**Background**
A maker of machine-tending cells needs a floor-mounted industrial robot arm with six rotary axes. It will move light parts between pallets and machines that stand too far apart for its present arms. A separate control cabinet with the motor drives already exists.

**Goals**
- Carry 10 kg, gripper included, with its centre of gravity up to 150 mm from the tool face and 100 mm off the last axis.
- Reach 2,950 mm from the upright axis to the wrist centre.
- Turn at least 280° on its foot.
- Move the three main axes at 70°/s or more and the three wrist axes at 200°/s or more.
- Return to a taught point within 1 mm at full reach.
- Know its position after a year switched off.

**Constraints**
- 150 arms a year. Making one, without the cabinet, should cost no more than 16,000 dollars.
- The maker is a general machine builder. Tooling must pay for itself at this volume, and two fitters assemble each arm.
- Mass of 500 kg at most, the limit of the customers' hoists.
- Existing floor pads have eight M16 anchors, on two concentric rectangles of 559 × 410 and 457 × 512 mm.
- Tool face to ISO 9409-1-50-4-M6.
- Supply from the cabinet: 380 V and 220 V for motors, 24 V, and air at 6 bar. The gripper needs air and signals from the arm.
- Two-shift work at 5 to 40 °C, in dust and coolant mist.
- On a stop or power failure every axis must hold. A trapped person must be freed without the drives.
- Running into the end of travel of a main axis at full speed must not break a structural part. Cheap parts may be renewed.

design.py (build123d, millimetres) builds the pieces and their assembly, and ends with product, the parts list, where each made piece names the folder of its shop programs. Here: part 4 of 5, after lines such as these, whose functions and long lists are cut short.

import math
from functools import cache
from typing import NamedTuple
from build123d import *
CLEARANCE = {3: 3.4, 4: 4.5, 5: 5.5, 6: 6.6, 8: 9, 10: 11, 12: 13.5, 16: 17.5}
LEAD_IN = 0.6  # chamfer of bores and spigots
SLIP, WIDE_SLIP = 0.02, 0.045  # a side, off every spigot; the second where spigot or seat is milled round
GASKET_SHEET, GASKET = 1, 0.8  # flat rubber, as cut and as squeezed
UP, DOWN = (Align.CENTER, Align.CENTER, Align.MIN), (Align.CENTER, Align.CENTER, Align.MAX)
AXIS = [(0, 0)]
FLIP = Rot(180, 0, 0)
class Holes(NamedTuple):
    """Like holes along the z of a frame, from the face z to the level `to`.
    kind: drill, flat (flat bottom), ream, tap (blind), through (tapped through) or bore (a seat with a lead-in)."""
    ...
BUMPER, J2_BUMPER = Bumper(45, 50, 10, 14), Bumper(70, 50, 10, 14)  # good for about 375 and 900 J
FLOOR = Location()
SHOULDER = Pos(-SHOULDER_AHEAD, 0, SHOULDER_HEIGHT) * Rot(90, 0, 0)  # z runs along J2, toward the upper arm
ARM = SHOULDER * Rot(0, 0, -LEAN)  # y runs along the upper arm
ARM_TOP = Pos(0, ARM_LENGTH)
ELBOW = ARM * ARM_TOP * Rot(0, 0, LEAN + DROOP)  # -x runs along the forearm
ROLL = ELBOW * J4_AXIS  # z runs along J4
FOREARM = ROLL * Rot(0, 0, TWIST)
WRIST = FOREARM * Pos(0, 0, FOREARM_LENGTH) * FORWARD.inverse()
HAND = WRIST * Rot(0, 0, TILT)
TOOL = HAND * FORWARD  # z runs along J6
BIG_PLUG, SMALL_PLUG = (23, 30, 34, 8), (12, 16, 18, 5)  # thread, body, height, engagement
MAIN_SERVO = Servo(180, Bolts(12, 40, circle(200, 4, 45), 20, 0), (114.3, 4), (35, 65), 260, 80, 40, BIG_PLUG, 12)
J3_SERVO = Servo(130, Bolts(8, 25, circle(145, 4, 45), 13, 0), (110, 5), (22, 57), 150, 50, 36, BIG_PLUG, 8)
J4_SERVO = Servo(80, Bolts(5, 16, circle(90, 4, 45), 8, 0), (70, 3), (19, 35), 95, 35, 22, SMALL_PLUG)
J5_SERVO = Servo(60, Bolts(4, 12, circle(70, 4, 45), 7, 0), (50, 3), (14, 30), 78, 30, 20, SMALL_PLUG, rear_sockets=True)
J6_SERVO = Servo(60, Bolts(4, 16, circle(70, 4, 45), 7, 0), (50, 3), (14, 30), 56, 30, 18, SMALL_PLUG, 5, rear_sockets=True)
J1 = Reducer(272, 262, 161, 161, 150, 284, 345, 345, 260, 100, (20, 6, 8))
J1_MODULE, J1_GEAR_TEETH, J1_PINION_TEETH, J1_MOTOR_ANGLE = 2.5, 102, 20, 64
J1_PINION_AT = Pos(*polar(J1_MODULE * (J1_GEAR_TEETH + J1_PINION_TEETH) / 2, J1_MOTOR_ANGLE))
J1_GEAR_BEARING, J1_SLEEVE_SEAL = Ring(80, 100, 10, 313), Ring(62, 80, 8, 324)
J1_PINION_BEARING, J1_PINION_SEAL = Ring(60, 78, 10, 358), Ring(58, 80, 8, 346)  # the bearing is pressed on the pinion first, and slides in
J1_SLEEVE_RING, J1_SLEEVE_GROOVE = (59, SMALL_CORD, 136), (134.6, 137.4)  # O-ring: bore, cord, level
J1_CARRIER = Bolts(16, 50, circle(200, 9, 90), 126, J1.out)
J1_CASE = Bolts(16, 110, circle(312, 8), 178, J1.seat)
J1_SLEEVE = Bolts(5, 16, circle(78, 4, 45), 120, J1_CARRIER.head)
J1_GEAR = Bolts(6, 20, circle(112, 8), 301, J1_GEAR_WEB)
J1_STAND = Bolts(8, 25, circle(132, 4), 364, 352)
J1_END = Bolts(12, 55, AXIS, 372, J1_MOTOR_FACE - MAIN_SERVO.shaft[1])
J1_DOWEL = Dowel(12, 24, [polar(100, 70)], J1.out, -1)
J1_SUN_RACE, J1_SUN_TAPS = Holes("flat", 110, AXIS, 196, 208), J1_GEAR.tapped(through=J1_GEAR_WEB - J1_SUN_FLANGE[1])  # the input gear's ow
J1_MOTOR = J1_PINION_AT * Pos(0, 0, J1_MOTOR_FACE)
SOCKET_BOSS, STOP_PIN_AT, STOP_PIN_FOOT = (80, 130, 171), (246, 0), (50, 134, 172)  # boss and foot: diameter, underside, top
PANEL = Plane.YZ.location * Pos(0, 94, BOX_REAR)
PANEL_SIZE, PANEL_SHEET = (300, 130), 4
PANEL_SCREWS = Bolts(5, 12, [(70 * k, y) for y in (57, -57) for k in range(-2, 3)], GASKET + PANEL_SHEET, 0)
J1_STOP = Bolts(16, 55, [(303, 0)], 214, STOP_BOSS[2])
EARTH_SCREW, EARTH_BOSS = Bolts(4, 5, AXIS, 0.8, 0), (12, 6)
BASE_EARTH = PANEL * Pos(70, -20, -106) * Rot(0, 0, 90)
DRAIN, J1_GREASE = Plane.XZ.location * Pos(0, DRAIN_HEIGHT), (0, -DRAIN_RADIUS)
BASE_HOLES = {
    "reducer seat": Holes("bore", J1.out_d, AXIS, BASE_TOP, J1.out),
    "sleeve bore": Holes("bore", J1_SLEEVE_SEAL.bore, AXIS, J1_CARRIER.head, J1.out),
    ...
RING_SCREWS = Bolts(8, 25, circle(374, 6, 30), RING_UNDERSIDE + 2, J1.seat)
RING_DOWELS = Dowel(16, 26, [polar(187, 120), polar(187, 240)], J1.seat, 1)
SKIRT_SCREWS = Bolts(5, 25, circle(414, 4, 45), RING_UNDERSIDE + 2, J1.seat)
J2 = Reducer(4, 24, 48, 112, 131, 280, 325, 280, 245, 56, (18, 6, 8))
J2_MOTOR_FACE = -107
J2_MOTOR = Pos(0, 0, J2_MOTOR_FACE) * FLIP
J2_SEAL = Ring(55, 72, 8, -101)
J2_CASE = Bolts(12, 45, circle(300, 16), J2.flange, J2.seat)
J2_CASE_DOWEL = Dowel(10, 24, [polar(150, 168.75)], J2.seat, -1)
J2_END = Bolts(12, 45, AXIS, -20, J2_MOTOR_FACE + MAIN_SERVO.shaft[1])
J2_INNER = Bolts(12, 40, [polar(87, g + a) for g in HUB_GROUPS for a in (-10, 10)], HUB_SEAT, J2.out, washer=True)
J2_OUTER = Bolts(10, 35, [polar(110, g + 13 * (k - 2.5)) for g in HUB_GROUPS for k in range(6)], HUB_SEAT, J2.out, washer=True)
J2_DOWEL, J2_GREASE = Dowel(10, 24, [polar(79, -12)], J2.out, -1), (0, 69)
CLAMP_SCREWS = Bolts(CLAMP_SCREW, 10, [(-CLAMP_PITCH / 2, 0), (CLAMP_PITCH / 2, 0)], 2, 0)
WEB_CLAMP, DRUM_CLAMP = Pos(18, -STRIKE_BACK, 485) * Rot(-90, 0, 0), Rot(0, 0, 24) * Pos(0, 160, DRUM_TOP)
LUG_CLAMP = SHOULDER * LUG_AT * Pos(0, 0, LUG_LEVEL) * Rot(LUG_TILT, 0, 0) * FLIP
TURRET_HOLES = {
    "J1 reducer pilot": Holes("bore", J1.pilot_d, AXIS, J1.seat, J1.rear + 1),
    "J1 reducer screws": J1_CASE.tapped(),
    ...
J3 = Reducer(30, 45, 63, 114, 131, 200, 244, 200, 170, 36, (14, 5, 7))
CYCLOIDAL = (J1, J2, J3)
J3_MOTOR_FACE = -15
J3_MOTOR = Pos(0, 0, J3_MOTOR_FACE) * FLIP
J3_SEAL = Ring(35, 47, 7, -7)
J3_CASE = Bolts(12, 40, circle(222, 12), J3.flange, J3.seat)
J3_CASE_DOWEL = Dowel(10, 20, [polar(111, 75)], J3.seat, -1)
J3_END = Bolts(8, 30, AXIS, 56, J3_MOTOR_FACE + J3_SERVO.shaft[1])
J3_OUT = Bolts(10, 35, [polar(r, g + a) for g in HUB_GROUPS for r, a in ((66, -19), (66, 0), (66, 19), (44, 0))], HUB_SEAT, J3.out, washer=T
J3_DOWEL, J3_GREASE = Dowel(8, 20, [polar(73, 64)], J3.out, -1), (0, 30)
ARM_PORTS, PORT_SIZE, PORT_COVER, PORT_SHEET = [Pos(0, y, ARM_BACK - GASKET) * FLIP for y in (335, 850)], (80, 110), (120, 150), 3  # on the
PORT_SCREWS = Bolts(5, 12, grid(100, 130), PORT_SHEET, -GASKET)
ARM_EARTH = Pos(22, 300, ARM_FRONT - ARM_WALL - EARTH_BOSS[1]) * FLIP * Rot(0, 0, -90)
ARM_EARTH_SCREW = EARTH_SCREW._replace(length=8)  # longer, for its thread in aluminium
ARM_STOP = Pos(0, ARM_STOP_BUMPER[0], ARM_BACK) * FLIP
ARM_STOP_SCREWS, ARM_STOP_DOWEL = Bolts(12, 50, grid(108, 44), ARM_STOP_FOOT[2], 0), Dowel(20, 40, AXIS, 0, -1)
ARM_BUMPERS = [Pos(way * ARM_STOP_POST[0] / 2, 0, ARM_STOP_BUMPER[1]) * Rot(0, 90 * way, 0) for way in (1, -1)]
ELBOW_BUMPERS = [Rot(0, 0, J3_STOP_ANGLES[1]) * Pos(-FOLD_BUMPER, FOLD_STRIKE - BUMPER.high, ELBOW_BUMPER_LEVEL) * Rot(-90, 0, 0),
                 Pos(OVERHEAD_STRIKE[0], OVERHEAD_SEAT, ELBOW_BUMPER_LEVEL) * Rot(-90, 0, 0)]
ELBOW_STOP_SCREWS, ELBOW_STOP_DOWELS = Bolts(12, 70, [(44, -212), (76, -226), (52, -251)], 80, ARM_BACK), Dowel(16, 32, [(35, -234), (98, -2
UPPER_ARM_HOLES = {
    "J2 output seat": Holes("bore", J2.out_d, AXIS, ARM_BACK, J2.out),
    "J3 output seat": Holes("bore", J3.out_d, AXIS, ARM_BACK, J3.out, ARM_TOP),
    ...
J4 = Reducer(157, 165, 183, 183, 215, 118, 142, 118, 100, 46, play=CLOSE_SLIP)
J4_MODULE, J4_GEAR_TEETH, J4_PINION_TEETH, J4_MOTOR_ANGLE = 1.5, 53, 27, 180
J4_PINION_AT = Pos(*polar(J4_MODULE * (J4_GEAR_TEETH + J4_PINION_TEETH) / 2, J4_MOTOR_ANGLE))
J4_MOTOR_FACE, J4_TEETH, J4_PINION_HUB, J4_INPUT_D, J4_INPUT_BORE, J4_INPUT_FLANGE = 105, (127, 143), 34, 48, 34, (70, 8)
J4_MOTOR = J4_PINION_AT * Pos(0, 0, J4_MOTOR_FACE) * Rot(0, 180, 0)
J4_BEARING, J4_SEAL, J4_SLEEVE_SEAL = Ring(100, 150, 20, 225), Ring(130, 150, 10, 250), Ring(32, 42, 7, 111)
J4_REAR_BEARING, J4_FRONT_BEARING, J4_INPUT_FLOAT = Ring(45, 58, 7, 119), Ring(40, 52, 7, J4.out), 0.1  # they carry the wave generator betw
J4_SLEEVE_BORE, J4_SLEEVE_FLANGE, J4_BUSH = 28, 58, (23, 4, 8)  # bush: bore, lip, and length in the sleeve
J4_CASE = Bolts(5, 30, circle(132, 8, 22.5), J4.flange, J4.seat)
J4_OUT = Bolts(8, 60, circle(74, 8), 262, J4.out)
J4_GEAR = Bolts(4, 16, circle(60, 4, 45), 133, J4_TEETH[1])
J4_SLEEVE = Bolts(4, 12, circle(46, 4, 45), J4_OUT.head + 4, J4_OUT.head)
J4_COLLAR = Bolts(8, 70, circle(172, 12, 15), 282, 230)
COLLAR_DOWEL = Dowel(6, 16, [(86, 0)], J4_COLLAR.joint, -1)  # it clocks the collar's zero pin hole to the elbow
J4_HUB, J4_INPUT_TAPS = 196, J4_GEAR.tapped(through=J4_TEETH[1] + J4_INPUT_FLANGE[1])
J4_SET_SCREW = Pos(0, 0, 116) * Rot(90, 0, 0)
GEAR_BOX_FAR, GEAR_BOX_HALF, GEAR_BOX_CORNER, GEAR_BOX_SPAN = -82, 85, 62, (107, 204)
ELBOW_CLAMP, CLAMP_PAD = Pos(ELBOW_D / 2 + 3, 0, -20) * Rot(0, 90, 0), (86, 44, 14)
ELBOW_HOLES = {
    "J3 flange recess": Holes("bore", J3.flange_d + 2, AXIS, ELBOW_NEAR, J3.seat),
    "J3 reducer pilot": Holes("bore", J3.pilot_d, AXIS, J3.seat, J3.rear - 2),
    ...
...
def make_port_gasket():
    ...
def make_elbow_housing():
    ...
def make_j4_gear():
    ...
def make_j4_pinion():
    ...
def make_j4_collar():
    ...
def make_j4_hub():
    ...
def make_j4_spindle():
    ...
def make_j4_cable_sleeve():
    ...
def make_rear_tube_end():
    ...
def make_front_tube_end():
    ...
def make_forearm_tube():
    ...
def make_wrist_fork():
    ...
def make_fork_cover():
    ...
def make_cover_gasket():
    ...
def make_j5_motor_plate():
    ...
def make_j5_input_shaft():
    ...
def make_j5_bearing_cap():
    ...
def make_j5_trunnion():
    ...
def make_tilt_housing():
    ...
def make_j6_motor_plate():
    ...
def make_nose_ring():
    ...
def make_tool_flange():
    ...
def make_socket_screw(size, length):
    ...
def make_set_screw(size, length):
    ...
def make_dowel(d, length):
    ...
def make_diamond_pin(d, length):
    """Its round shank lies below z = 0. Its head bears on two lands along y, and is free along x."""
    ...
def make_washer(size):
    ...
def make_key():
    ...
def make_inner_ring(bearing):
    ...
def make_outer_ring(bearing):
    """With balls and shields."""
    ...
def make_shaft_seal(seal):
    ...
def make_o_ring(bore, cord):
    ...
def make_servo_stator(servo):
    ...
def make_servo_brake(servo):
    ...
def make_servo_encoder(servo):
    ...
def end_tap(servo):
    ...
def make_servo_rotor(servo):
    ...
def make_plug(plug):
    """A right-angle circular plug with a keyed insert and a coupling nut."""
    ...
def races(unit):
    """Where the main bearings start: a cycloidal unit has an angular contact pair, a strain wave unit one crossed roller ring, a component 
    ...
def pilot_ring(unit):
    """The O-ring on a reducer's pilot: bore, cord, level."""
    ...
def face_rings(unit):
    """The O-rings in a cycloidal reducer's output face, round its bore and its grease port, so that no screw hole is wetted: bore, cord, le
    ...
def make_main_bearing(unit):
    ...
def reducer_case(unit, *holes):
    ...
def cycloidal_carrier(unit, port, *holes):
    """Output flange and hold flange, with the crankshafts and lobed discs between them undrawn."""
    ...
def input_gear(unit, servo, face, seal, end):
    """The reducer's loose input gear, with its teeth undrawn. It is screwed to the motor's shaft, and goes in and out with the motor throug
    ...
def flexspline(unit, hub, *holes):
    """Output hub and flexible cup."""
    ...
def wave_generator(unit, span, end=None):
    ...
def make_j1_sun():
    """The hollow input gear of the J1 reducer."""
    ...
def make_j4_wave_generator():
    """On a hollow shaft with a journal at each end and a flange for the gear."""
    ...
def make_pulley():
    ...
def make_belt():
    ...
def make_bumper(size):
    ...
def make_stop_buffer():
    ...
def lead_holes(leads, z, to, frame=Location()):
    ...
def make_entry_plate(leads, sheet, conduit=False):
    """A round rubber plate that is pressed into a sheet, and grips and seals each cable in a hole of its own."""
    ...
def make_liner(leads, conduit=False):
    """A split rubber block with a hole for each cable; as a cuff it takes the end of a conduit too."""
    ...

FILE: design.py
def make_sleeve_bush():
    """It rounds the rear mouth of the J4 sleeve."""
    bore, lip, length = J4_BUSH
    with BuildPart() as bush:
        revolve(cast_section([(bore / 2, -lip, 3), (J4_SLEEVE_SEAL.bore / 2, -lip, 1), (J4_SLEEVE_SEAL.bore / 2, 0), (J4_SLEEVE_BORE / 2 + SLIP, 0), (J4_SLEEVE_BORE / 2 + SLIP, length, 0.6), (bore / 2, length, 1.5)]), Axis.Z)
    return bush.part


def make_coupler(d):
    """A keyed plug in its cable socket."""
    half = [(d / 2 - 3, 0), (d / 2 - 0.5, 14), (d / 2 - 0.5, COUPLER_LENGTH / 2 - 8), (d / 2, COUPLER_LENGTH / 2 - 8)]
    with BuildPart() as coupler:
        revolve(turned([(0, 0), *half, *((r, COUPLER_LENGTH - z) for r, z in half[::-1]), (0, COUPLER_LENGTH)]), Axis.Z)
    return coupler.part


def make_coupler_clip():
    """A twin saddle; its screw draws it down on both couplers."""
    sheet = CLIP_SCREW.head
    with BuildPart() as clip:
        with BuildSketch(Plane.YZ):
            Rectangle(COUPLER_PITCH, sheet, align=(Align.CENTER, Align.MIN))
            for d, side in zip(COUPLER_D.values(), (-1, 1)):
                with Locations((side * COUPLER_PITCH / 2, 0)):
                    SlotCenterToCenter(d, d + 2 * sheet, rotation=90)
                    SlotCenterToCenter(d, d - 2 * SLIP, rotation=90, mode=Mode.SUBTRACT)
                with Locations((side * (COUPLER_PITCH + d) / 2, 0)):
                    Rectangle(d, d / 2, mode=Mode.SUBTRACT)
            Rectangle(2 * COUPLER_PITCH, COUPLER_PITCH, align=(Align.CENTER, Align.MAX), mode=Mode.SUBTRACT)
        extrude(amount=CLIP_WIDTH / 2, both=True)
        drill(CLIP_SCREW.clear())
    return clip.part


def make_conduit_elbow():
    """It locks into the conduit's ribs; an insert in its tail grips and seals each cable."""
    neck, tail = PORT_SHEET + GLAND_COLLAR[1], PORT_SHEET - GLAND_TAIL
    with BuildPart() as elbow:
        revolve(turned([(0, tail), (GLAND_THREAD[0] / 2, tail, 1), (GLAND_THREAD[0] / 2, PORT_SHEET), (GLAND_COLLAR[0] / 2, PORT_SHEET), (GLAND_COLLAR[0] / 2, neck, 1.5),
                        (CONDUIT_D / 2, neck), (CONDUIT_D / 2, PORT_SHEET), (0, PORT_SHEET)]), Axis.Z)
        with BuildLine(Plane.XZ) as way:
            bend = CenterArc((GLAND_BEND, neck), GLAND_BEND, 180, -90)
            PolarLine(bend @ 1, CONDUIT_SOCKET[1], 0)
        with BuildSketch(Plane.XY.offset(neck)):
            Circle(CONDUIT_SOCKET[0] / 2)
            Circle(CONDUIT_D / 2, mode=Mode.SUBTRACT)
        sweep(path=way.wire())
        drill(*lead_holes(ARM_LEADS, tail, PORT_SHEET, Rot(0, 0, -90)))
    return elbow.part


def make_hose_clip():
    (width, thick, squeeze), (length, high) = HOSE_CLIP, HOSE_CLIP_HOUSING
    bore = CONDUIT_SOCKET[0] / 2 - squeeze
    with BuildPart() as clip:
        with BuildSketch():
            Circle(bore + thick)
            with Locations((0, bore + high / 2)):
                RectangleRounded(length, high, 2)
            Circle(bore, mode=Mode.SUBTRACT)
        extrude(amount=-width)
    return clip.part


def make_holder_post():
    with BuildPart() as post:
        with BuildSketch():
            RegularPolygon(HOLDER_POST[0] / 2, 6, major_radius=False)
        extrude(amount=-HOLDER_POST[1])
        with Locations((0, 0, -HOLDER_POST[1])):
            Cylinder(POST_TAP.d / 2, HOLDER_SHEET, align=DOWN)
        drill(POST_TAP)
    return post.part


def make_circlip(clip):
    way = 1 if clip.groove < clip.seat else -1  # from the groove's floor to the lugs
    floor, lug = clip.groove / 2, 0.1 * clip.seat + 2
    with BuildPart() as ring:
        with BuildSketch(Plane.XY.offset(clip.z)):
            Circle(floor + max(0, way * lug / 2))
            Circle(floor + min(0, way * lug / 2), mode=Mode.SUBTRACT)
            with Locations((floor + way * (lug / 2 + 0.2), 0)):
                RectangleRounded(lug, 2.2 * lug, 1.5)
            if way < 0:
                Circle(floor, mode=Mode.INTERSECT)
            Rectangle(clip.seat, 1.5, align=(Align.MIN, Align.CENTER), mode=Mode.SUBTRACT)
            with Locations(*((floor + way * (lug / 2 + 0.2), side * 0.65 * lug) for side in (1, -1))):
                Circle(0.7, mode=Mode.SUBTRACT)
        extrude(amount=clip.thick)
    return ring.part


def make_panel_socket(female):
    """Bulkhead housing with its two locking levers. Power has a male insert and signals a female one, and their coding keys differ."""
    (across, along), pivot, level = SOCKET_LEVERS, SOCKET_CUTOUT[1] / 3, SOCKET_HEIGHT - 11
    with BuildPart() as socket:
        with BuildSketch():
            RectangleRounded(*SOCKET_FLANGE[:2], 4)
            with GridLocations(*SOCKET_PITCH, 2, 2):
                Circle(CLEARANCE[SOCKET_SCREWS.size] / 2, mode=Mode.SUBTRACT)
        extrude(amount=SOCKET_FLANGE[2])
        with BuildSketch():
            RectangleRounded(SOCKET_FLANGE[0], SOCKET_CUTOUT[1] + 11, 4)
        extrude(amount=SOCKET_HEIGHT)
        with BuildSketch(Plane.YZ):
            with Locations(*((side * y, level) for side in (1, -1) for y in (pivot, along / 2 - 3.5))):
                Circle(3)
        extrude(amount=across / 2, both=True)
        with BuildSketch(Plane.YZ.offset(across / 2 - 2), Plane.YZ.offset(-across / 2)):
            with Locations(*((side * (pivot + along / 2 - 3.5) / 2, level) for side in (1, -1))):
                SlotCenterToCenter(along / 2 - 3.5 - pivot, 7)
        extrude(amount=2)
        with BuildSketch(Plane.XY.offset(SOCKET_HEIGHT)):
            RectangleRounded(*SOCKET_CUTOUT, 2)
            if female:
                RectangleRounded(SOCKET_CUTOUT[0] - 10, SOCKET_CUTOUT[1] - 16, 2, mode=Mode.SUBTRACT)
            with Locations((-SOCKET_KEY if female else SOCKET_KEY, SOCKET_CUTOUT[1] / 2)):
                Rectangle(6, 8, mode=Mode.SUBTRACT)
        extrude(amount=-16, mode=Mode.SUBTRACT)
        with BuildSketch():
            RectangleRounded(SOCKET_CUTOUT[0] - 1, SOCKET_CUTOUT[1] - 2, 3)
        extrude(amount=-SOCKET_TAIL)
    return socket.part


def make_socket_gasket():
    with BuildPart() as gasket:
        with BuildSketch():
            RectangleRounded(*SOCKET_FLANGE[:2], 4)
            RectangleRounded(*SOCKET_CUTOUT, 2, mode=Mode.SUBTRACT)
            with GridLocations(*SOCKET_PITCH, 2, 2):
                Circle(CLEARANCE[SOCKET_SCREWS.size] / 2, mode=Mode.SUBTRACT)
        extrude(amount=-GASKET_SHEET)
    return gasket.part


def make_spacer():
    with BuildPart() as spacer:
        with BuildSketch():
            RegularPolygon(2.75, 6, major_radius=False)
        extrude(amount=-SPACER)
        with Locations((0, 0, -SPACER)):
            Cylinder(1.5, PANEL_SHEET, align=DOWN)
        drill(SPACER_TAP)
    return spacer.part


def make_battery():
    with BuildPart() as battery:
        revolve(turned([(0, BATTERY_FLOOR), (CELL[0] / 2, BATTERY_FLOOR, 0.5), (CELL[0] / 2, BATTERY_TOP - 1.5, 0.5), (3.5, BATTERY_TOP - 1.5), (3.5, BATTERY_TOP), (0, BATTERY_TOP)]), Axis.Z)
    return battery.part


def make_battery_holder():
    """With its contacts undrawn."""
    bore, tube, (collar, thick), end = CELL[0] / 2 + 0.3, BATTERY_THREAD[0] / 2, BATTERY_COLLAR, BATTERY_FLOOR - BATTERY_WALL
    with BuildPart() as holder:
        revolve(turned([(0, end), (tube, end, 1), (tube, 0), (collar / 2, 0), (collar / 2, thick), (tube, thick), (tube, BATTERY_MOUTH, LEAD_IN), (bore, BATTERY_MOUTH, LEAD_IN), (bore, BATTERY_FLOOR), (0, BATTERY_FLOOR)]), Axis.Z)
    return holder.part


def make_battery_cap():
    bore, thread, rim, top = CELL[0] / 2 + 0.3, BATTERY_THREAD[0] / 2, BATTERY_COLLAR[1] + GASKET, BATTERY_TOP + BATTERY_WALL
    with BuildPart() as cap:
        revolve(turned([(thread, rim), (BATTERY_COLLAR[0] / 2, rim), (BATTERY_COLLAR[0] / 2, top, 1.5), (0, top), (0, BATTERY_TOP), (bore, BATTERY_TOP), (bore, BATTERY_MOUTH + 2), (thread, BATTERY_MOUTH + 2)]), Axis.Z)
    return cap.part


def make_sealing_ring(bore, outside):
    with BuildPart() as seal:
        revolve(band(bore / 2, outside / 2, -GASKET_SHEET, 0), Axis.Z)
    return seal.part


@cache
def make_lock_nut(d):
    with BuildPart() as nut:
        with BuildSketch():
            RegularPolygon(d / 2 + 2, 6, major_radius=False)
            Circle(d / 2, mode=Mode.SUBTRACT)
        extrude(amount=-NUT_HEIGHT)
    return nut.part


def make_bulkhead_fitting(air):
    """A push-in union for the air hose, or the keyed socket of the user's lead."""
    (across, high), hose = UNION_HEAD, RING_LEADS["air"]
    with BuildPart() as fitting:
        with BuildSketch():
            RegularPolygon(across / 2, 6, major_radius=False)
        extrude(amount=high)
        Cylinder(UNION_THREAD[0] / 2, UNION_TAIL, align=DOWN)
        if air:
            drill(Holes("drill", hose - 2, AXIS, high, -UNION_TAIL), Holes("drill", hose, AXIS, high, high - 10), Holes("drill", hose, AXIS, -UNION_TAIL, 10 - UNION_TAIL))
        else:
            with BuildSketch(Plane.XY.offset(high)):
                Circle(UNION_THREAD[0] / 2)
                Circle(4, mode=Mode.SUBTRACT)
                Rectangle(5, 1.5, align=(Align.MAX, Align.CENTER))
            extrude(amount=1 - high, mode=Mode.SUBTRACT)
    return fitting.part


def make_earth_lug():
    with BuildPart() as lug:
        with BuildSketch():
            Circle(4.5)
            Rectangle(14, 4, align=(Align.MIN, Align.CENTER))
            Circle(2.15, mode=Mode.SUBTRACT)
        extrude(amount=EARTH_SCREW.head)
        with BuildSketch(Plane.YZ.offset(8)):
            with Locations((0, 2.4)):
                Circle(2.2)
        extrude(amount=9)
    return lug.part


# ================================================================ Fasteners: the screws, the frame that they stand in, and their body
# All are grade 12.9, set with medium threadlocker, which also seals the threads that go through a wall. Faces of grease rooms that have no O-ring get anaerobic flange sealant.
# The washers on the upper arm are hardened to 300 HV, and spread the preload to 230 MPa. Earth screws go in dry, on spots that are bare of paint.
J1_SUN = Rot(0, 0, J1_MOTOR_ANGLE)
J1_PINION_TURN = Rot(0, 0, J1_MOTOR_ANGLE + 180 / J1_PINION_TEETH)
J4_MESH = Rot(0, 0, J4_MOTOR_ANGLE)
J1_SERVO_AT = J1_MOTOR * Rot(0, 0, 90)
SCREWS = {
    "J1 carrier screw": (J1_CARRIER, [FLOOR], "base"),
    "J1 sleeve screw": (J1_SLEEVE, [FLOOR], "base"),
    "J1 stop screw": (J1_STOP, [FLOOR], "base"),
    "Panel screw": (PANEL_SCREWS, [PANEL], "base"),
    "Socket screw": (SOCKET_SCREWS, [PANEL], "base"),
    "Board screw": (BOARD_SCREWS, [PANEL * BOARD], "base"),
    "Post screw": (POST_SCREWS, [PANEL], "base"),
    "Earth screw": (EARTH_SCREW, [PANEL * PANEL_EARTH, BASE_EARTH], "base"),
    "J1 case screw": (J1_CASE, [FLOOR], "turret"),
    "J1 gear screw": (J1_GEAR, [J1_SUN], "J1 input"),
    "J1 stand screw": (J1_STAND, [J1_PINION_AT], "turret"),
    "J1 motor screw": (MAIN_SERVO.bolts, [J1_SERVO_AT], "turret"),
    "J1 pinion screw": (J1_END, [J1_PINION_AT], "J1 rotor"),
    "Stop ring screw": (RING_SCREWS, [FLOOR], "turret"),
    "Skirt screw": (SKIRT_SCREWS, [FLOOR], "turret"),
    "Turret clamp screw": (CLAMP_SCREWS, [DRUM_CLAMP, WEB_CLAMP, LUG_CLAMP], "turret"),
    "J2 case screw": (J2_CASE, [SHOULDER], "turret"),
    "J2 motor screw": (MAIN_SERVO.bolts, [SHOULDER * J2_MOTOR], "turret"),
    "J2 input screw": (J2_END, [SHOULDER], "J2 rotor"),
    "J2 inner screw": (J2_INNER, [ARM], "upper arm"),
    "J2 outer screw": (J2_OUTER, [ARM], "upper arm"),
    "J3 output screw": (J3_OUT, [ARM * ARM_TOP], "upper arm"),
    "Port screw": (PORT_SCREWS, [ARM * place for place in ARM_PORTS], "upper arm"),
    "Arm stop screw": (ARM_STOP_SCREWS, [ARM * ARM_STOP], "upper arm"),
    "Elbow stop screw": (ELBOW_STOP_SCREWS, [ARM * ARM_TOP], "upper arm"),
    "Arm earth screw": (ARM_EARTH_SCREW, [ARM * ARM_EARTH], "upper arm"),
    "J3 case screw": (J3_CASE, [ELBOW], "elbow"),
    "J3 motor screw": (J3_SERVO.bolts, [ELBOW * J3_MOTOR], "elbow"),
    "J3 input screw": (J3_END, [ELBOW], "J3 rotor"),
    "Elbow clamp screw": (CLAMP_SCREWS, [ELBOW * ELBOW_CLAMP], "elbow"),

    "User plate screw": (USER_SCREWS, [WRIST * USER_PLATE], "forearm"),
    "J4 case screw": (J4_CASE, [ROLL], "elbow"),
    "J4 motor screw": (J4_SERVO.bolts, [ROLL * J4_MOTOR], "elbow"),
    "Collar screw": (J4_COLLAR, [ROLL], "elbow"),
    "J4 gear screw": (J4_GEAR, [ROLL * J4_MESH], "J4 input"),
    "J4 output screw": (J4_OUT, [FOREARM], "forearm"),
    "J4 sleeve screw": (J4_SLEEVE, [FOREARM], "forearm"),
    "Rear tube screw": (REAR_SCREWS, [FOREARM * TUBE_REAR], "forearm"),
    "Front tube screw": (FRONT_SCREWS, [FOREARM * TUBE_FRONT], "forearm"),
    "J5 case screw": (J5_CASE, [WRIST], "forearm"),
    "J5 motor screw": (J5_SERVO.bolts, [WRIST * J5_MOTOR], "forearm"),
    "J5 plate screw": (J5_PLATE, [WRIST], "forearm"),
    "Cover screw": (COVER_SCREWS, [WRIST * place for place in COVERS], "forearm"),
    "Clip screw": (CLIP_SCREW, [WRIST * CLIP_SEAT], "forearm"),
    "J5 output screw": (J5_OUT, [HAND], "hand"),
    "Trunnion screw": (TRUNNION, [HAND], "hand"),
    "J6 motor screw": (J6_SERVO.bolts, [TOOL * J6_MOTOR], "hand"),
    "J6 case screw": (J6_CASE, [TOOL], "hand"),
    "J6 input screw": (J6_END, [TOOL], "J6 rotor"),
    "Nose screw": (NOSE_SCREWS, [TOOL], "hand"),
    "Flange screw": (J6_OUT, [TOOL], "flange"),
}
PAINTED_SCREWS = ("J2 case screw", "J2 inner screw", "J2 outer screw", "J3 output screw", "J3 case screw", "Collar screw", "Rear tube screw", "J1 case screw", "Front tube screw")
WASHERS = {name.replace("screw", "washer"): name for name, (bolts, _, _) in SCREWS.items() if bolts.washer}
DOWELS = {  # the pins, their frame, their body, and the piece that they are pressed into
    "J1 dowel": (J1_DOWEL, FLOOR, "base", "Base"), "Stop ring dowel": (RING_DOWELS, FLOOR, "turret", "Turret"),
    "J2 case dowel": (J2_CASE_DOWEL, SHOULDER, "turret", "Turret"), "J2 output dowel": (J2_DOWEL, ARM, "upper arm", "J2 reducer carrier"),
    "Arm stop dowel": (ARM_STOP_DOWEL, ARM * ARM_STOP, "upper arm", "Upper arm"), "Elbow stop dowel": (ELBOW_STOP_DOWELS, ARM * ARM_TOP, "upper arm", "Upper arm"),
    "J3 case dowel": (J3_CASE_DOWEL, ELBOW, "elbow", "Elbow housing"), "J3 output dowel": (J3_DOWEL, ARM * ARM_TOP, "upper arm", "J3 reducer carrier"),
    "Collar dowel": (COLLAR_DOWEL, ROLL, "elbow", "Elbow housing"), "Nose dowel": (NOSE_DOWEL, TOOL, "hand", "J6 motor plate"),
    "Rear tube dowel": (TUBE_DOWEL, FOREARM * TUBE_REAR, "forearm", "J4 spindle"), "Front tube dowel": (TUBE_DOWEL, FOREARM * TUBE_FRONT, "forearm", "Wrist fork"),
}
DIAMOND_PINS = ("J1 dowel", "J2 case dowel", "J2 output dowel", "J3 case dowel", "J3 output dowel", "Collar dowel")  # they clock the reducers and the J4 collar, and leave the centring to the pilots
GREASE_PLUG = (10, 10)
BRACKET_PLUG, BRACKET_PLUGS = (8, 10), [ARM * place for place in UPPER_ARM_HOLES["bracket holes"].places()]
GREASE_PLUGS = [*BASE_HOLES["drain plug"].places(), *TURRET_HOLES["grease ports"].places(), *(ARM * place for place in UPPER_ARM_HOLES["grease ports"].places()),
                *TURRET_HOLES["J2 grease outlet"].places(), *(ELBOW * place for place in ELBOW_HOLES["J3 grease outlet"].places())]
J2_PADS, J3_PADS = [ARM * ARM_STOP * place for place in ARM_BUMPERS], [ARM * ARM_TOP * place for place in ELBOW_BUMPERS]
CLAMPS = [DRUM_CLAMP, WEB_CLAMP, LUG_CLAMP, ELBOW * ELBOW_CLAMP]
ARM_ENTRY, FOREARM_ENTRY = ARM * ARM_PORTS[1] * Rot(0, 0, 180), FOREARM * TUBE_FRONT * Pos(0, 0, END_WEB - TUBE_PILOT[1]) * FLIP
HOSE_CLIPS = [mouth * Pos(0, 0, CONDUIT_SOCKET[1] - 2) for mouth in (*(place * CLAMPED * Pos(0, 0, LINER_LENGTH / 2) for place in CLAMPS[2:]), ARM_ENTRY * Pos(0, 0, PORT_SHEET + ENTRY_LIP[1]))]
AIR_OUTLET, USER_OUTLET = (WRIST * USER_PLATE * Pos(*at, USER_PLATE_SIZE[2]) for at in USER_PORTS)
FITTINGS = [PANEL * AIR_INLET, AIR_OUTLET, USER_OUTLET]
EARTHS = [PANEL * PANEL_EARTH, BASE_EARTH, ARM * ARM_EARTH]
PULLEYS = [WRIST * Pos(0, 0, PULLEY_LEVEL), WRIST * Pos(J5_MOTOR_AT, 0, PULLEY_LEVEL + PULLEY_WIDTH) * FLIP]
J4_PINION = ROLL * J4_PINION_AT * J4_MESH
SERVOS = {  # the motor, where it stands, and the body that carries it
    "J1": (MAIN_SERVO, J1_SERVO_AT, "turret"), "J2": (MAIN_SERVO, SHOULDER * J2_MOTOR, "turret"), "J3": (J3_SERVO, ELBOW * J3_MOTOR, "elbow"),
    "J4": (J4_SERVO, ROLL * J4_MOTOR, "elbow"), "J5": (J5_SERVO, WRIST * J5_MOTOR, "forearm"), "J6": (J6_SERVO, TOOL * J6_MOTOR, "hand"),
}


def screws(name):
    bolts, frames, _ = SCREWS[name]
    return [frame * place * Pos(0, 0, bolts.lift) * make_socket_screw(bolts.size, bolts.length) for frame in frames for place in bolts.clear().places()]


def washers(name):
    bolts, frames, _ = SCREWS[WASHERS[name]]
    return [frame * place * make_washer(bolts.size) for frame in frames for place in bolts.clear().places()]


def dowels(name):
    pin, frame, _, _ = DOWELS[name]
    if name in DIAMOND_PINS:
        head_up = FLIP if pin.way > 0 else Location()
        return [frame * Pos(x, y, pin.z) * Rot(0, 0, math.degrees(math.atan2(y, x))) * head_up * make_diamond_pin(pin.d, pin.length) for x, y in pin.at]
    return [frame * Pos(*at, pin.z - pin.length / 2) * make_dowel(pin.d, pin.length) for at in pin.at]


def servo_part(make, joint):
    return SERVOS[joint][1] * make(SERVOS[joint][0])


def plugs(*joints):
    return [SERVOS[joint][1] * socket * make_plug(SERVOS[joint][0].plug) for joint in joints for socket in SERVOS[joint][0].sockets()]


def main_bearings(frame, unit):
    return [frame * Pos(0, 0, z) * make_main_bearing(unit) for z in races(unit)]


def o_ring(frame, bore, cord, z, at=(0, 0)):
    return frame * Pos(*at, z) * make_o_ring(bore, cord)


def fitted(frame, ring, make):
    return frame * Pos(0, 0, ring.z) * make(ring)


def lip_down(frame, seal):
    """A shaft seal whose grease lies below it."""
    return frame * Pos(0, 0, seal.top) * FLIP * make_shaft_seal(seal)


if __name__ == "__main__":
    pulley, cover, gasket, clamp, hose_clip = make_pulley(), make_fork_cover(), make_cover_gasket(), make_saddle_clamp(), make_hose_clip()
    port_cover, spacer, post, key, lug, union = make_port_cover(), make_spacer(), make_holder_post(), make_key(), make_earth_lug(), make_bulkhead_fitting(air=True)
    socket_gasket, port_gasket, cuff = make_socket_gasket(), make_port_gasket(), make_liner(ARM_LEADS, conduit=True)
    battery_seal, post_seal = make_sealing_ring(BATTERY_THREAD[0], BATTERY_COLLAR[0]), make_sealing_ring(POST_SCREWS.size, 2 * POST_SCREWS.size)
    assembly = Compound(children=[
        FLOOR * make_base(),  # Base-1
        FLOOR * make_j1_cable_sleeve(),  # J1 cable sleeve-1
        o_ring(FLOOR, *J1_SLEEVE_RING),  # J1 sleeve O-ring-1
        FLOOR * make_j1_stop(),  # J1 stop-1
        Pos(*STOP_PIN_AT) * make_j1_stop_pin(),  # J1 stop pin-1
        Pos(*STOP_PIN_AT) * make_stop_buffer(),  # J1 stop buffer-1
        *[place * make_bumper(BUMPER) for place in J3_PADS],  # Bumper
        *[place * make_bumper(J2_BUMPER) for place in J2_PADS],  # J2 bumper
        PANEL * make_panel_gasket(),  # Panel gasket-1
        PANEL * make_connector_panel(),  # Connector panel-1
        PANEL * Pos(*SOCKETS_AT[0], SOCKET_SEAT) * make_panel_socket(female=False),  # Panel socket-1
        PANEL * Pos(*SOCKETS_AT[1], SOCKET_SEAT) * make_panel_socket(female=True),  # Signal socket-1
        *[PANEL * Pos(*at, SOCKET_SEAT) * socket_gasket for at in SOCKETS_AT],  # Socket gasket
        *[PANEL * BOARD * Pos(*at) * spacer for at in BOARD_SCREWS.at],  # Board spacer
        PANEL * BOARD * make_encoder_board(),  # Encoder board-1
        PANEL * BATTERY * make_battery_holder(),  # Battery holder-1
        PANEL * BATTERY * Pos(0, 0, GASKET - SOCKET_SEAT) * make_lock_nut(BATTERY_THREAD[0]),  # Battery nut-1
        *[PANEL * BATTERY * Pos(0, 0, z) * battery_seal for z in (0, BATTERY_COLLAR[1] + GASKET)],  # Battery seal
        PANEL * BATTERY * make_battery(),  # Encoder battery-1
        PANEL * BATTERY * make_battery_cap(),  # Battery cap-1
        *[place * union for place in FITTINGS[:2]],  # Air union
        USER_OUTLET * make_bulkhead_fitting(air=False),  # User socket-1
        *[place * Pos(0, 0, -PANEL_SHEET) * make_lock_nut(UNION_THREAD[0]) for place in FITTINGS],  # Lock nut
        *[place * lug for place in EARTHS],  # Earth lug
        *[PANEL * Pos(*at, GASKET) * post for at in POST_SCREWS.at],  # Holder post
        *[PANEL * Pos(*at, POST_SCREWS.head) * post_seal for at in POST_SCREWS.at],  # Post seal
        PANEL * HOLDER * make_cable_holder(),  # Cable holder-1
        PANEL * HOLDER * make_holder_gasket(),  # Holder gasket-1
        PANEL * HOLDER * make_entry_plate(BASE_LEADS, HOLDER_SHEET),  # Base entry plate-1
        *[place * clamp for place in CLAMPS],  # Saddle clamp
        DRUM_CLAMP * make_liner(TURRET_LEADS),  # Clamp liner-1
        WEB_CLAMP * make_liner(ARM_LEADS),  # Harness liner-1
        *[place * cuff for place in CLAMPS[2:]],  # Conduit cuff
        *[place * hose_clip for place in HOSE_CLIPS],  # Conduit clip
        FLOOR * reducer_case(J1, J1_CASE.seat(J1.flange), J1_CASE.clear()),  # J1 reducer case-1
        FLOOR * cycloidal_carrier(J1, J1_GREASE, J1_CARRIER.tapped(), J1_DOWEL.hole(1), J1_SUN_RACE),  # J1 reducer carrier-1
        *main_bearings(FLOOR, J1),  # J1 main bearing
        J1_SUN * make_j1_sun(),  # J1 reducer input-1
        o_ring(FLOOR, *pilot_ring(J1)),  # J1 case O-ring-1
        o_ring(FLOOR, *face_rings(J1)[0]),  # J1 output O-ring-1
        *[o_ring(frame, *face_rings(unit)[1]) for frame, unit in ((FLOOR, J1), (ARM, J2))],  # Port O-ring
        J1_SUN * make_j1_centre_gear(),  # J1 centre gear-1
        fitted(FLOOR, J1_GEAR_BEARING, make_inner_ring),  # J1 gear bearing inner-1
        fitted(FLOOR, J1_GEAR_BEARING, make_outer_ring),  # J1 gear bearing outer-1
        lip_down(FLOOR, J1_SLEEVE_SEAL),  # J1 sleeve seal-1
        FLOOR * make_turret(),  # Turret-1
        FLOOR * make_turret_skirt(),  # Turret skirt-1
        FLOOR * make_stop_ring(),  # Stop ring-1
        J1_PINION_AT * make_j1_motor_stand(),  # J1 motor stand-1
        J1_PINION_AT * J1_PINION_TURN * make_j1_pinion(),  # J1 pinion-1
        fitted(J1_PINION_AT, J1_PINION_BEARING, make_inner_ring),  # J1 pinion bearing inner-1
        fitted(J1_PINION_AT, J1_PINION_BEARING, make_outer_ring),  # J1 pinion bearing outer-1
        lip_down(J1_PINION_AT, J1_PINION_SEAL),  # J1 pinion seal-1
        servo_part(make_servo_stator, "J1"),  # J1 motor stator-1
        servo_part(make_servo_brake, "J1"),  # J1 brake-1
        servo_part(make_servo_encoder, "J1"),  # J1 encoder-1
        J1_MOTOR * J1_PINION_TURN * make_servo_rotor(MAIN_SERVO),  # J1 motor rotor-1
        SHOULDER * reducer_case(J2, J2_CASE.clear(), J2_CASE_DOWEL.hole(1)._replace(to=J2.flange)),  # J2 reducer case-1
        ARM * cycloidal_carrier(J2, J2_GREASE, J2_INNER.tapped(), J2_OUTER.tapped(), J2_DOWEL.hole(-1)),  # J2 reducer carrier-1
        *main_bearings(SHOULDER, J2),  # J2 main bearing
        SHOULDER * input_gear(J2, MAIN_SERVO, J2_MOTOR_FACE, J2_SEAL, J2_END),  # J2 reducer input-1
        o_ring(SHOULDER, *pilot_ring(J2)),  # J2 case O-ring-1
        o_ring(SHOULDER, *face_rings(J2)[0]),  # J2 output O-ring-1
        fitted(SHOULDER, J2_SEAL, make_shaft_seal),  # J2 input seal-1
        servo_part(make_servo_stator, "J2"),  # J2 motor stator-1
        servo_part(make_servo_brake, "J2"),  # J2 brake-1
        servo_part(make_servo_encoder, "J2"),  # J2 encoder-1
        servo_part(make_servo_rotor, "J2"),  # J2 motor rotor-1
        ARM * make_upper_arm(),  # Upper arm-1
        ARM * ARM_STOP * make_arm_stop(),  # Arm stop-1
        ARM * ARM_TOP * make_elbow_stop(),  # Elbow stop-1
        *[ARM * place * port_gasket for place in ARM_PORTS],  # Port gasket
        *[ARM * place * port_cover for place in ARM_PORTS],  # Port cover
        ARM * GLAND * make_conduit_elbow(),  # Conduit elbow-1
        ARM * GLAND * make_lock_nut(GLAND_THREAD[0]),  # Conduit nut-1
        ARM_ENTRY * make_entry_plate(ARM_LEADS, PORT_SHEET, conduit=True),  # Arm entry plate-1
        ELBOW * reducer_case(J3, J3_CASE.clear(), J3_CASE_DOWEL.hole(1)._replace(to=J3.flange)),  # J3 reducer case-1
        ARM * ARM_TOP * cycloidal_carrier(J3, J3_GREASE, J3_OUT.tapped(), J3_DOWEL.hole(-1)),  # J3 reducer carrier-1
        *main_bearings(ELBOW, J3),  # J3 main bearing
        ELBOW * input_gear(J3, J3_SERVO, J3_MOTOR_FACE, J3_SEAL, J3_END),  # J3 reducer input-1
        o_ring(ELBOW, *pilot_ring(J3)),  # J3 case O-ring-1
        o_ring(ELBOW, *face_rings(J3)[0]),  # J3 output O-ring-1
        fitted(ELBOW, J3_SEAL, make_shaft_seal),  # J3 input seal-1
        servo_part(make_servo_stator, "J3"),  # J3 motor stator-1
        servo_part(make_servo_brake, "J3"),  # J3 brake-1
        servo_part(make_servo_encoder, "J3"),  # J3 encoder-1
        servo_part(make_servo_rotor, "J3"),  # J3 motor rotor-1
        ELBOW * make_elbow_housing(),  # Elbow housing-1
        WRIST * USER_PLATE * make_user_gasket(),  # User gasket-1
        WRIST * USER_PLATE * make_user_plate(),  # User plate-1
        servo_part(make_servo_stator, "J4"),  # J4 motor stator-1
        servo_part(make_servo_brake, "J4"),  # J4 brake-1
        servo_part(make_servo_encoder, "J4"),  # J4 encoder-1
        J4_PINION * Pos(0, 0, J4_MOTOR_FACE) * FLIP * make_servo_rotor(J4_SERVO),  # J4 motor rotor-1
        J4_PINION * make_j4_pinion(),  # J4 pinion-1
        J4_PINION * J4_SET_SCREW * Pos(0, 0, J4_SERVO.shaft[0] / 2 + 6) * make_set_screw(5, 6),  # Pinion set screw-1
        ROLL * J4_MESH * make_j4_gear(),  # J4 gear-1
        ROLL * reducer_case(J4, J4_CASE.clear()),  # J4 circular spline-1
        FOREARM * flexspline(J4, J4_HUB, J4_OUT.tapped()),  # J4 flexspline-1
        FOREARM * make_j4_hub(),  # J4 hub-1
        ROLL * J4_MESH * make_j4_wave_generator(),  # J4 wave generator-1
        fitted(ROLL, J4_REAR_BEARING, make_inner_ring),  # J4 rear bearing inner-1
        fitted(ROLL, J4_REAR_BEARING, make_outer_ring),  # J4 rear bearing outer-1
        fitted(ROLL, J4_FRONT_BEARING, make_inner_ring),  # J4 front bearing inner-1
        fitted(ROLL, J4_FRONT_BEARING, make_outer_ring),  # J4 front bearing outer-1
        o_ring(ROLL, *pilot_ring(J4)),  # J4 case O-ring-1
        fitted(ROLL, J4_SLEEVE_SEAL, make_shaft_seal),  # J4 sleeve seal-1
        ROLL * make_j4_collar(),  # J4 collar-1
        fitted(ROLL, J4_BEARING, make_inner_ring),  # J4 bearing inner-1
        fitted(ROLL, J4_BEARING, make_outer_ring),  # J4 bearing outer-1
        lip_down(ROLL, J4_SEAL),  # J4 output seal-1
        FOREARM * make_j4_spindle(),  # J4 spindle-1
        FOREARM * make_j4_cable_sleeve(),  # J4 cable sleeve-1
        FOREARM * Pos(0, 0, GEAR_BOX_SPAN[0]) * make_sleeve_bush(),  # Sleeve bush-1
        FOREARM * TUBE_REAR * make_rear_tube_end(),  # Rear tube end-1
        FOREARM * TUBE_REAR * Pos(0, 0, END_LENGTH) * make_forearm_tube(),  # Forearm tube-1
        FOREARM * TUBE_FRONT * make_front_tube_end(),  # Front tube end-1
        FOREARM_ENTRY * make_entry_plate(WRIST_LEADS, END_WEB),  # Forearm entry plate-1
        WRIST * COUPLERS["J6 motor"] * make_coupler(COUPLER_D["J6 motor"]),  # Wrist coupler-1
        WRIST * COUPLERS["J6 encoder"] * make_coupler(COUPLER_D["J6 encoder"]),  # Encoder coupler-1
        WRIST * CLIP_SEAT * make_coupler_clip(),  # Coupler clip-1
        WRIST * make_wrist_fork(),  # Wrist fork-1
        *[WRIST * place * gasket for place in COVERS],  # Cover gasket
        *[WRIST * place * cover for place in COVERS],  # Fork cover
        WRIST * make_j5_motor_plate(),  # J5 motor plate-1
        servo_part(make_servo_stator, "J5"),  # J5 motor stator-1
        servo_part(make_servo_brake, "J5"),  # J5 brake-1
        servo_part(make_servo_encoder, "J5"),  # J5 encoder-1
        servo_part(make_servo_rotor, "J5"),  # J5 motor rotor-1
        *[place * pulley for place in PULLEYS],  # Pulley
        *[place * PULLEY_SET_SCREW * Pos(0, 0, J5_SHAFT_D / 2 + 8) * make_set_screw(4, 8) for place in PULLEYS],  # Pulley set screw
        WRIST * Pos(0, 0, PULLEY_LEVEL + PULLEY_WIDTH / 2) * make_belt(),  # Belt-1
        WRIST * make_j5_input_shaft(),  # J5 input shaft-1
        *[WRIST * Pos(KEY_FLOOR, 0, z) * key for z in SHAFT_KEYS],  # Key
        WRIST * make_j5_bearing_cap(),  # J5 bearing cap-1
        fitted(WRIST, J5_BEARING, make_inner_ring),  # J5 input bearing inner-1
        fitted(WRIST, J5_BEARING, make_outer_ring),  # J5 input bearing outer-1
        fitted(WRIST, J5_PILOT_BEARING, make_inner_ring),  # J5 pilot bearing inner-1
        fitted(WRIST, J5_PILOT_BEARING, make_outer_ring),  # J5 pilot bearing outer-1
        WRIST * reducer_case(J5, J5_CASE.clear(), Holes("flat", J5_CAP_SPIGOT, AXIS, J5.rear, J5.rear - 4)),  # J5 circular spline-1
        HAND * flexspline(J5, J5_HUB, J5_OUT.tapped(), J5_PILOT_SEAT),  # J5 flexspline-1
        *main_bearings(WRIST, J5),  # J5 crossed roller bearing
        WRIST * wave_generator(J5, J5_CAM),  # J5 wave generator-1
        WRIST * Rot(0, 0, 180) * make_circlip(CAM_CLIP),  # Circlip-1
        WRIST * Rot(0, 0, 180) * make_circlip(SHAFT_CLIP),  # Shaft circlip-1
        WRIST * make_circlip(CAP_CLIP),  # Cap circlip-1
        HAND * make_tilt_housing(),  # Tilt housing-1
        HAND * make_j5_trunnion(),  # J5 trunnion-1
        fitted(WRIST, J5_SUPPORT, make_inner_ring),  # J5 support bearing inner-1
        fitted(WRIST, J5_SUPPORT, make_outer_ring),  # J5 support bearing outer-1
        fitted(WRIST, J5_SEAL, make_shaft_seal),  # J5 trunnion seal-1
        TOOL * make_j6_motor_plate(),  # J6 motor plate-1
        servo_part(make_servo_stator, "J6"),  # J6 motor stator-1
        servo_part(make_servo_brake, "J6"),  # J6 brake-1
        servo_part(make_servo_encoder, "J6"),  # J6 encoder-1
        TOOL * Pos(0, 0, J6_MOTOR_FACE) * FLIP * make_servo_rotor(J6_SERVO),  # J6 motor rotor-1
        TOOL * reducer_case(J6, J6_CASE.clear()),  # J6 circular spline-1
        TOOL * flexspline(J6, J6_HUB, J6_OUT.tapped()),  # J6 flexspline-1
        *main_bearings(TOOL, J6),  # J6 crossed roller bearing
        TOOL * wave_generator(J6, J6_CAM, J6_END),  # J6 wave generator-1
        TOOL * make_nose_ring(),  # Nose ring-1
        TOOL * make_tool_flange(),  # Tool flange-1
        *plugs("J1", "J2", "J3"),  # Motor plug
        *plugs("J4", "J5", "J6"),  # Wrist motor plug
        *[place * make_set_screw(*GREASE_PLUG) for place in GREASE_PLUGS],  # Grease plug
        *[place * make_set_screw(*BRACKET_PLUG) for place in BRACKET_PLUGS],  # Bracket plug
        *screws("J1 carrier screw"),  # J1 carrier screw
        *screws("J1 sleeve screw"),  # J1 sleeve screw
        *screws("J1 stop screw"),  # J1 stop screw
        *screws("Panel screw"),  # Panel screw
        *screws("Socket screw"),  # Socket screw

        *screws("Board screw"),  # Board screw
        *screws("Post screw"),  # Post screw
        *screws("Earth screw"),  # Earth screw
        *screws("J1 case screw"),  # J1 case screw
        *screws("J1 gear screw"),  # J1 gear screw
        *screws("J1 stand screw"),  # J1 stand screw
        *screws("J1 motor screw"),  # J1 motor screw
        *screws("J1 pinion screw"),  # J1 pinion screw
        *screws("Stop ring screw"),  # Stop ring screw
        *screws("Skirt screw"),  # Skirt screw
        *screws("Turret clamp screw"),  # Turret clamp screw
        *screws("J2 case screw"),  # J2 case screw
        *screws("J2 motor screw"),  # J2 motor screw
        *screws("J2 input screw"),  # J2 input screw
        *washers("J2 inner washer"),  # J2 inner washer
        *washers("J2 outer washer"),  # J2 outer washer
        *washers("J3 output washer"),  # J3 output washer
        *screws("J2 inner screw"),  # J2 inner screw
        *screws("J2 outer screw"),  # J2 outer screw
        *screws("J3 output screw"),  # J3 output screw
        *screws("Port screw"),  # Port screw
        *screws("Arm stop screw"),  # Arm stop screw
        *screws("Elbow stop screw"),  # Elbow stop screw
        *screws("Arm earth screw"),  # Arm earth screw
        *screws("J3 case screw"),  # J3 case screw
        *screws("J3 motor screw"),  # J3 motor screw
        *screws("J3 input screw"),  # J3 input screw
        *screws("Elbow clamp screw"),  # Elbow clamp screw
        *screws("User plate screw"),  # User plate screw
        *screws("J4 case screw"),  # J4 case screw
        *screws("J4 motor screw"),  # J4 motor screw
        *screws("Collar screw"),  # Collar screw
        *screws("J4 gear screw"),  # J4 gear screw
        *screws("J4 output screw"),  # J4 output screw
        *screws("J4 sleeve screw"),  # J4 sleeve screw
        *screws("Rear tube screw"),  # Rear tube screw
        *screws("Front tube screw"),  # Front tube screw
        *screws("J5 case screw"),  # J5 case screw
        *screws("J5 motor screw"),  # J5 motor screw
        *screws("J5 plate screw"),  # J5 plate screw
        *screws("Cover screw"),  # Cover screw
        *screws("Clip screw"),  # Clip screw
        *screws("J5 output screw"),  # J5 output screw
        *screws("Trunnion screw"),  # Trunnion screw
        *screws("J6 motor screw"),  # J6 motor screw
        *screws("J6 case screw"),  # J6 case screw
        *screws("J6 input screw"),  # J6 input screw
        *screws("Nose screw"),  # Nose screw
        *screws("Flange screw"),  # Flange screw
        *dowels("J1 dowel"),  # J1 dowel
        *dowels("Stop ring dowel"),  # Stop ring dowel
        *dowels("J2 case dowel"),  # J2 case dowel
        *dowels("J2 output dowel"),  # J2 output dowel
        *dowels("Arm stop dowel"),  # Arm stop dowel
        *dowels("Elbow stop dowel"),  # Elbow stop dowel
        *dowels("J3 case dowel"),  # J3 case dowel
        *dowels("J3 output dowel"),  # J3 output dowel
        *dowels("Collar dowel"),  # Collar dowel
        *dowels("Nose dowel"),  # Nose dowel
        *dowels("Rear tube dowel"),  # Rear tube dowel
        *dowels("Front tube dowel"),  # Front tube dowel
    ])

    # ============================================================ What is made, and what is bought
    ORANGE, BLACK, STEEL = "#f7931e paint", "#232326 paint", "steel"
    # The foundry anneals the iron and brings the A356 to T6 before anything is machined; these steps are left out
    IRON, CAST_ALLOY, BAR_ALLOY, GEAR_STEEL = "ductile iron", "aluminium A356", "aluminium 6061-T6", "case-hardening steel 16MnCr5"
    MADE = {
        "Base": (IRON, ORANGE), "Turret": (IRON, ORANGE), "Stop ring": (IRON, ORANGE), "Turret skirt": (CAST_ALLOY, ORANGE), "J1 motor stand": (CAST_ALLOY, ORANGE),
        "J1 stop": ("steel C45", ORANGE), "J1 stop pin": ("structural steel S355", ORANGE),
        "J1 cable sleeve": ("steel C45", ORANGE), "J1 centre gear": (GEAR_STEEL, STEEL), "J1 pinion": (GEAR_STEEL, STEEL),
        "Connector panel": ("steel DC01", "zinc steel"), "Panel gasket": ("rubber NBR", "black rubber"), "Encoder board": ("FR4", "green"),
        "Cable holder": (BAR_ALLOY, "aluminium"), "Holder gasket": ("foam", "black foam"), "Saddle clamp": ("steel DC01", "zinc steel"),
        "Upper arm": (CAST_ALLOY, ORANGE), "Arm stop": ("steel C45", ORANGE), "Elbow stop": (BAR_ALLOY, ORANGE), "Port cover": ("steel DC01", ORANGE), "Port gasket": ("rubber NBR", "black rubber"),
        "Elbow housing": (CAST_ALLOY, ORANGE), "J4 gear": (GEAR_STEEL, STEEL), "J4 pinion": (GEAR_STEEL, STEEL), "J4 collar": ("steel C45", ORANGE),
        "User plate": ("steel DC01", "zinc steel"), "User gasket": ("rubber NBR", "black rubber"), "J4 hub": ("steel C45", "blackened steel"),
        "J4 spindle": ("aluminium 7075-T6", ORANGE), "J4 cable sleeve": ("steel C45", "blackened steel"),
        "Rear tube end": (CAST_ALLOY, ORANGE), "Forearm tube": (BAR_ALLOY, ORANGE), "Front tube end": (CAST_ALLOY, ORANGE),
        "Wrist fork": (CAST_ALLOY, ORANGE), "Fork cover": (CAST_ALLOY, ORANGE), "Cover gasket": ("rubber NBR", "black rubber"), "J5 motor plate": (BAR_ALLOY, "aluminium"),
        "J5 input shaft": ("alloy steel 42CrMo4", STEEL), "J5 bearing cap": (BAR_ALLOY, "aluminium"), "J5 trunnion": ("steel C45", "blackened steel"),
        "Tilt housing": (CAST_ALLOY, ORANGE), "J6 motor plate": (BAR_ALLOY, ORANGE), "Nose ring": (BAR_ALLOY, ORANGE), "Tool flange": ("steel C45", "blackened steel"),
    }
    pieces = {name: {"folder": name.lower().replace(" ", "_"), "material": material, "finish": finish} for name, (material, finish) in MADE.items()}

    def buy(name, what, finish=STEEL, material="steel", **more):
        pieces[name] = {"bought": what, "finish": finish, "material": material, **more}

    def male(d, pitch, place, length):
        return {"male": True, "d": d, "pitch": pitch, "from": place.position, "to": (place * Pos(0, 0, length)).position}

    def female(*thread):
        return {**male(*thread), "male": False}

    def taps(*bolts):
        return [thread for group in bolts for thread in group.tapped().threads()]

    MOTORS = {  # rating, and grams of stator, rotor, brake and encoder
        "J1": ("180 frame 3.8 kW 18 N m 2000 rpm (3000 most) 380 V 9 A", (12500, 5500, 3200, 600)),
        "J2": ("180 frame 4.5 kW 21.5 N m 2000 rpm (3000 most) 380 V 10.5 A", (12800, 5600, 3200, 600)),
        "J3": ("130 frame 2 kW 7.7 N m 2500 rpm (3000 most) 380 V 4.8 A", (5800, 2200, 1600, 400)),
        "J4": ("80 frame 750 W 2.39 N m 3000 rpm (5000 most) 220 V 4.2 A", (1900, 700, 600, 150)),
        "J5": ("60 frame 400 W 1.27 N m 3000 rpm (5000 most) 220 V 2.6 A", (900, 350, 350, 100)),
        "J6": ("60 frame 200 W 0.64 N m 3000 rpm (5000 most) 220 V 1.6 A", (600, 250, 350, 100)),
    }
    for joint, (rating, grams) in MOTORS.items():
        servo = SERVOS[joint][0]
        what = f"{joint} AC servomotor {rating}, IP65 with shaft seal, 24 V spring brake, 23 bit multi-turn absolute encoder"
        sockets = [male(servo.plug[0], 1, place, servo.plug[3]) for place in servo.sockets()]
        buy(f"{joint} motor stator", what, BLACK, "aluminium", grams=grams[0])
        buy(f"{joint} motor rotor", what, grams=grams[1], threads=end_tap(servo).threads() if servo.end_tap else [])
        buy(f"{joint} brake", what, BLACK, grams=grams[2], threads=[] if servo.rear_sockets else sockets[:1])
        buy(f"{joint} encoder", what, BLACK, "aluminium", grams=grams[3], threads=sockets if servo.rear_sockets else sockets[1:])
    for name, plug, what, grams in (("Motor plug", BIG_PLUG, "keyed right-angle plug M23 with cord grip, 630 V 30 A", 110), ("Wrist motor plug", SMALL_PLUG, "keyed right-angle plug M12 with cord grip, 630 V 8 A", 15)):
        buy(name, what, "black plastic", "PA6-GF30", grams=grams, threads=[female(plug[0], 1, Location(), plug[3] + 1.5)])

    for joint, what, grams, carrier_taps, input_taps in (
            ("J1", "RV-200C hollow cycloidal reducer 34.86:1, 1960 N m", (19000, 27000, 3500, 2600), taps(J1_CARRIER), J1_SUN_TAPS.threads()),
            ("J2", "RV-320E cycloidal reducer 171:1, 3136 N m", (14000, 24000, 2400, 2000), taps(J2_INNER, J2_OUTER), []),
            ("J3", "RV-110E cycloidal reducer 161:1, 1078 N m", (5500, 9700, 600, 800), taps(J3_OUT), [])):
        buy(f"{joint} reducer case", what, ORANGE, grams=grams[0])
        buy(f"{joint} reducer carrier", what, "blackened steel", grams=grams[1], threads=carrier_taps)
        buy(f"{joint} reducer input", what, grams=grams[2], threads=input_taps)
        buy(f"{joint} main bearing", what, grams=grams[3])
    for joint, what, grams, output, input_taps in (
            ("J4", "strain wave reducer, component set of size 32 with hollow input shaft, 50:1, 76 N m", (700, 900, 800), J4_OUT, J4_INPUT_TAPS.threads()),
            ("J5", "strain wave reducer size 25, 80:1, 63 N m", (720, 400, 260, 120), J5_OUT, []),
            ("J6", "strain wave reducer size 17, 50:1, 16 N m", (330, 180, 120, 50), J6_OUT, [])):
        buy(f"{joint} circular spline", what, "blackened steel", grams=grams[0])
        buy(f"{joint} flexspline", what, grams=grams[1], threads=taps(output))
        buy(f"{joint} wave generator", what, grams=grams[2], threads=input_taps)
        if grams[3:]:
            buy(f"{joint} crossed roller bearing", what, grams=grams[3])

    BEARINGS = {  # what it is, its grams, and the pieces that its rings are pressed on and in; a ring without one slides on its seat
        "J1 gear bearing": ("ball bearing 6816 80x100x10", 150, "J1 reducer input", None),
        "J1 pinion bearing": ("ball bearing 6812-2RS 60x78x10", 105, "J1 pinion", None),
        "J4 rear bearing": ("ball bearing 6809 45x58x7", 40, "J4 wave generator", None),
        "J4 front bearing": ("ball bearing 6808 40x52x7", 33, "J4 wave generator", None),
        "J4 bearing": ("preloaded crossed roller bearing CRBH10020 100x150x20, C0 72 kN", 1450, None, None),
        "J5 input bearing": ("ball bearing 6902-2RS 15x28x7", 16, "J5 input shaft", "J5 bearing cap"),
        "J5 pilot bearing": ("ball bearing 6900-2Z 10x22x6", 10, "J5 input shaft", None),
        "J5 support bearing": ("ball bearing 6815-2RS 75x95x10", 145, "J5 trunnion", None),
    }
    SEALS = {
        "J1 sleeve seal": (J1_SLEEVE_SEAL, "Turret"), "J1 pinion seal": (J1_PINION_SEAL, "J1 motor stand"), "J2 input seal": (J2_SEAL, "Turret"), "J3 input seal": (J3_SEAL, "Elbow housing"),
        "J4 sleeve seal": (J4_SLEEVE_SEAL, "Elbow housing"), "J4 output seal": (J4_SEAL, "J4 collar"), "J5 trunnion seal": (J5_SEAL, "Wrist fork"),
    }
    for name, (what, grams, _, _) in BEARINGS.items():
        buy(f"{name} inner", what, grams=0.35 * grams)
        buy(f"{name} outer", what, grams=0.65 * grams)
    for name, (seal, _) in SEALS.items():
        rubber = "FKM" if name in ("J1 pinion seal", "J2 input seal", "J3 input seal") else "NBR"  # at motor speed the lips run at 5 to 9 m/s
        buy(name, f"radial shaft seal {seal.bore}x{seal.outside}x{seal.width} {rubber}", "black rubber", f"rubber {rubber}")
    for joint, unit in (("J1", J1), ("J2", J2), ("J3", J3), ("J4", J4)):
        buy(f"{joint} case O-ring", "ORING {}x{}".format(*pilot_ring(unit)), "black rubber", "rubber NBR")
        if unit in CYCLOIDAL:
            buy(f"{joint} output O-ring", "ORING {}x{}".format(*face_rings(unit)[0]), "black rubber", "rubber NBR")
    buy("Port O-ring", "ORING {}x{}".format(*face_rings(J1)[1]), "black rubber", "rubber NBR")
    buy("J1 sleeve O-ring", "ORING {}x{}".format(*J1_SLEEVE_RING), "black rubber", "rubber NBR")
    for name, (bolts, _, _) in SCREWS.items():
        pieces[name] = {"bought": f"ISO4762 M{bolts.size}x{bolts.length}", "finish": ORANGE if name in PAINTED_SCREWS else "blackened steel"}
    for name, screw in WASHERS.items():
        pieces[name] = {"bought": f"ISO7089 M{SCREWS[screw][0].size}", "finish": ORANGE}
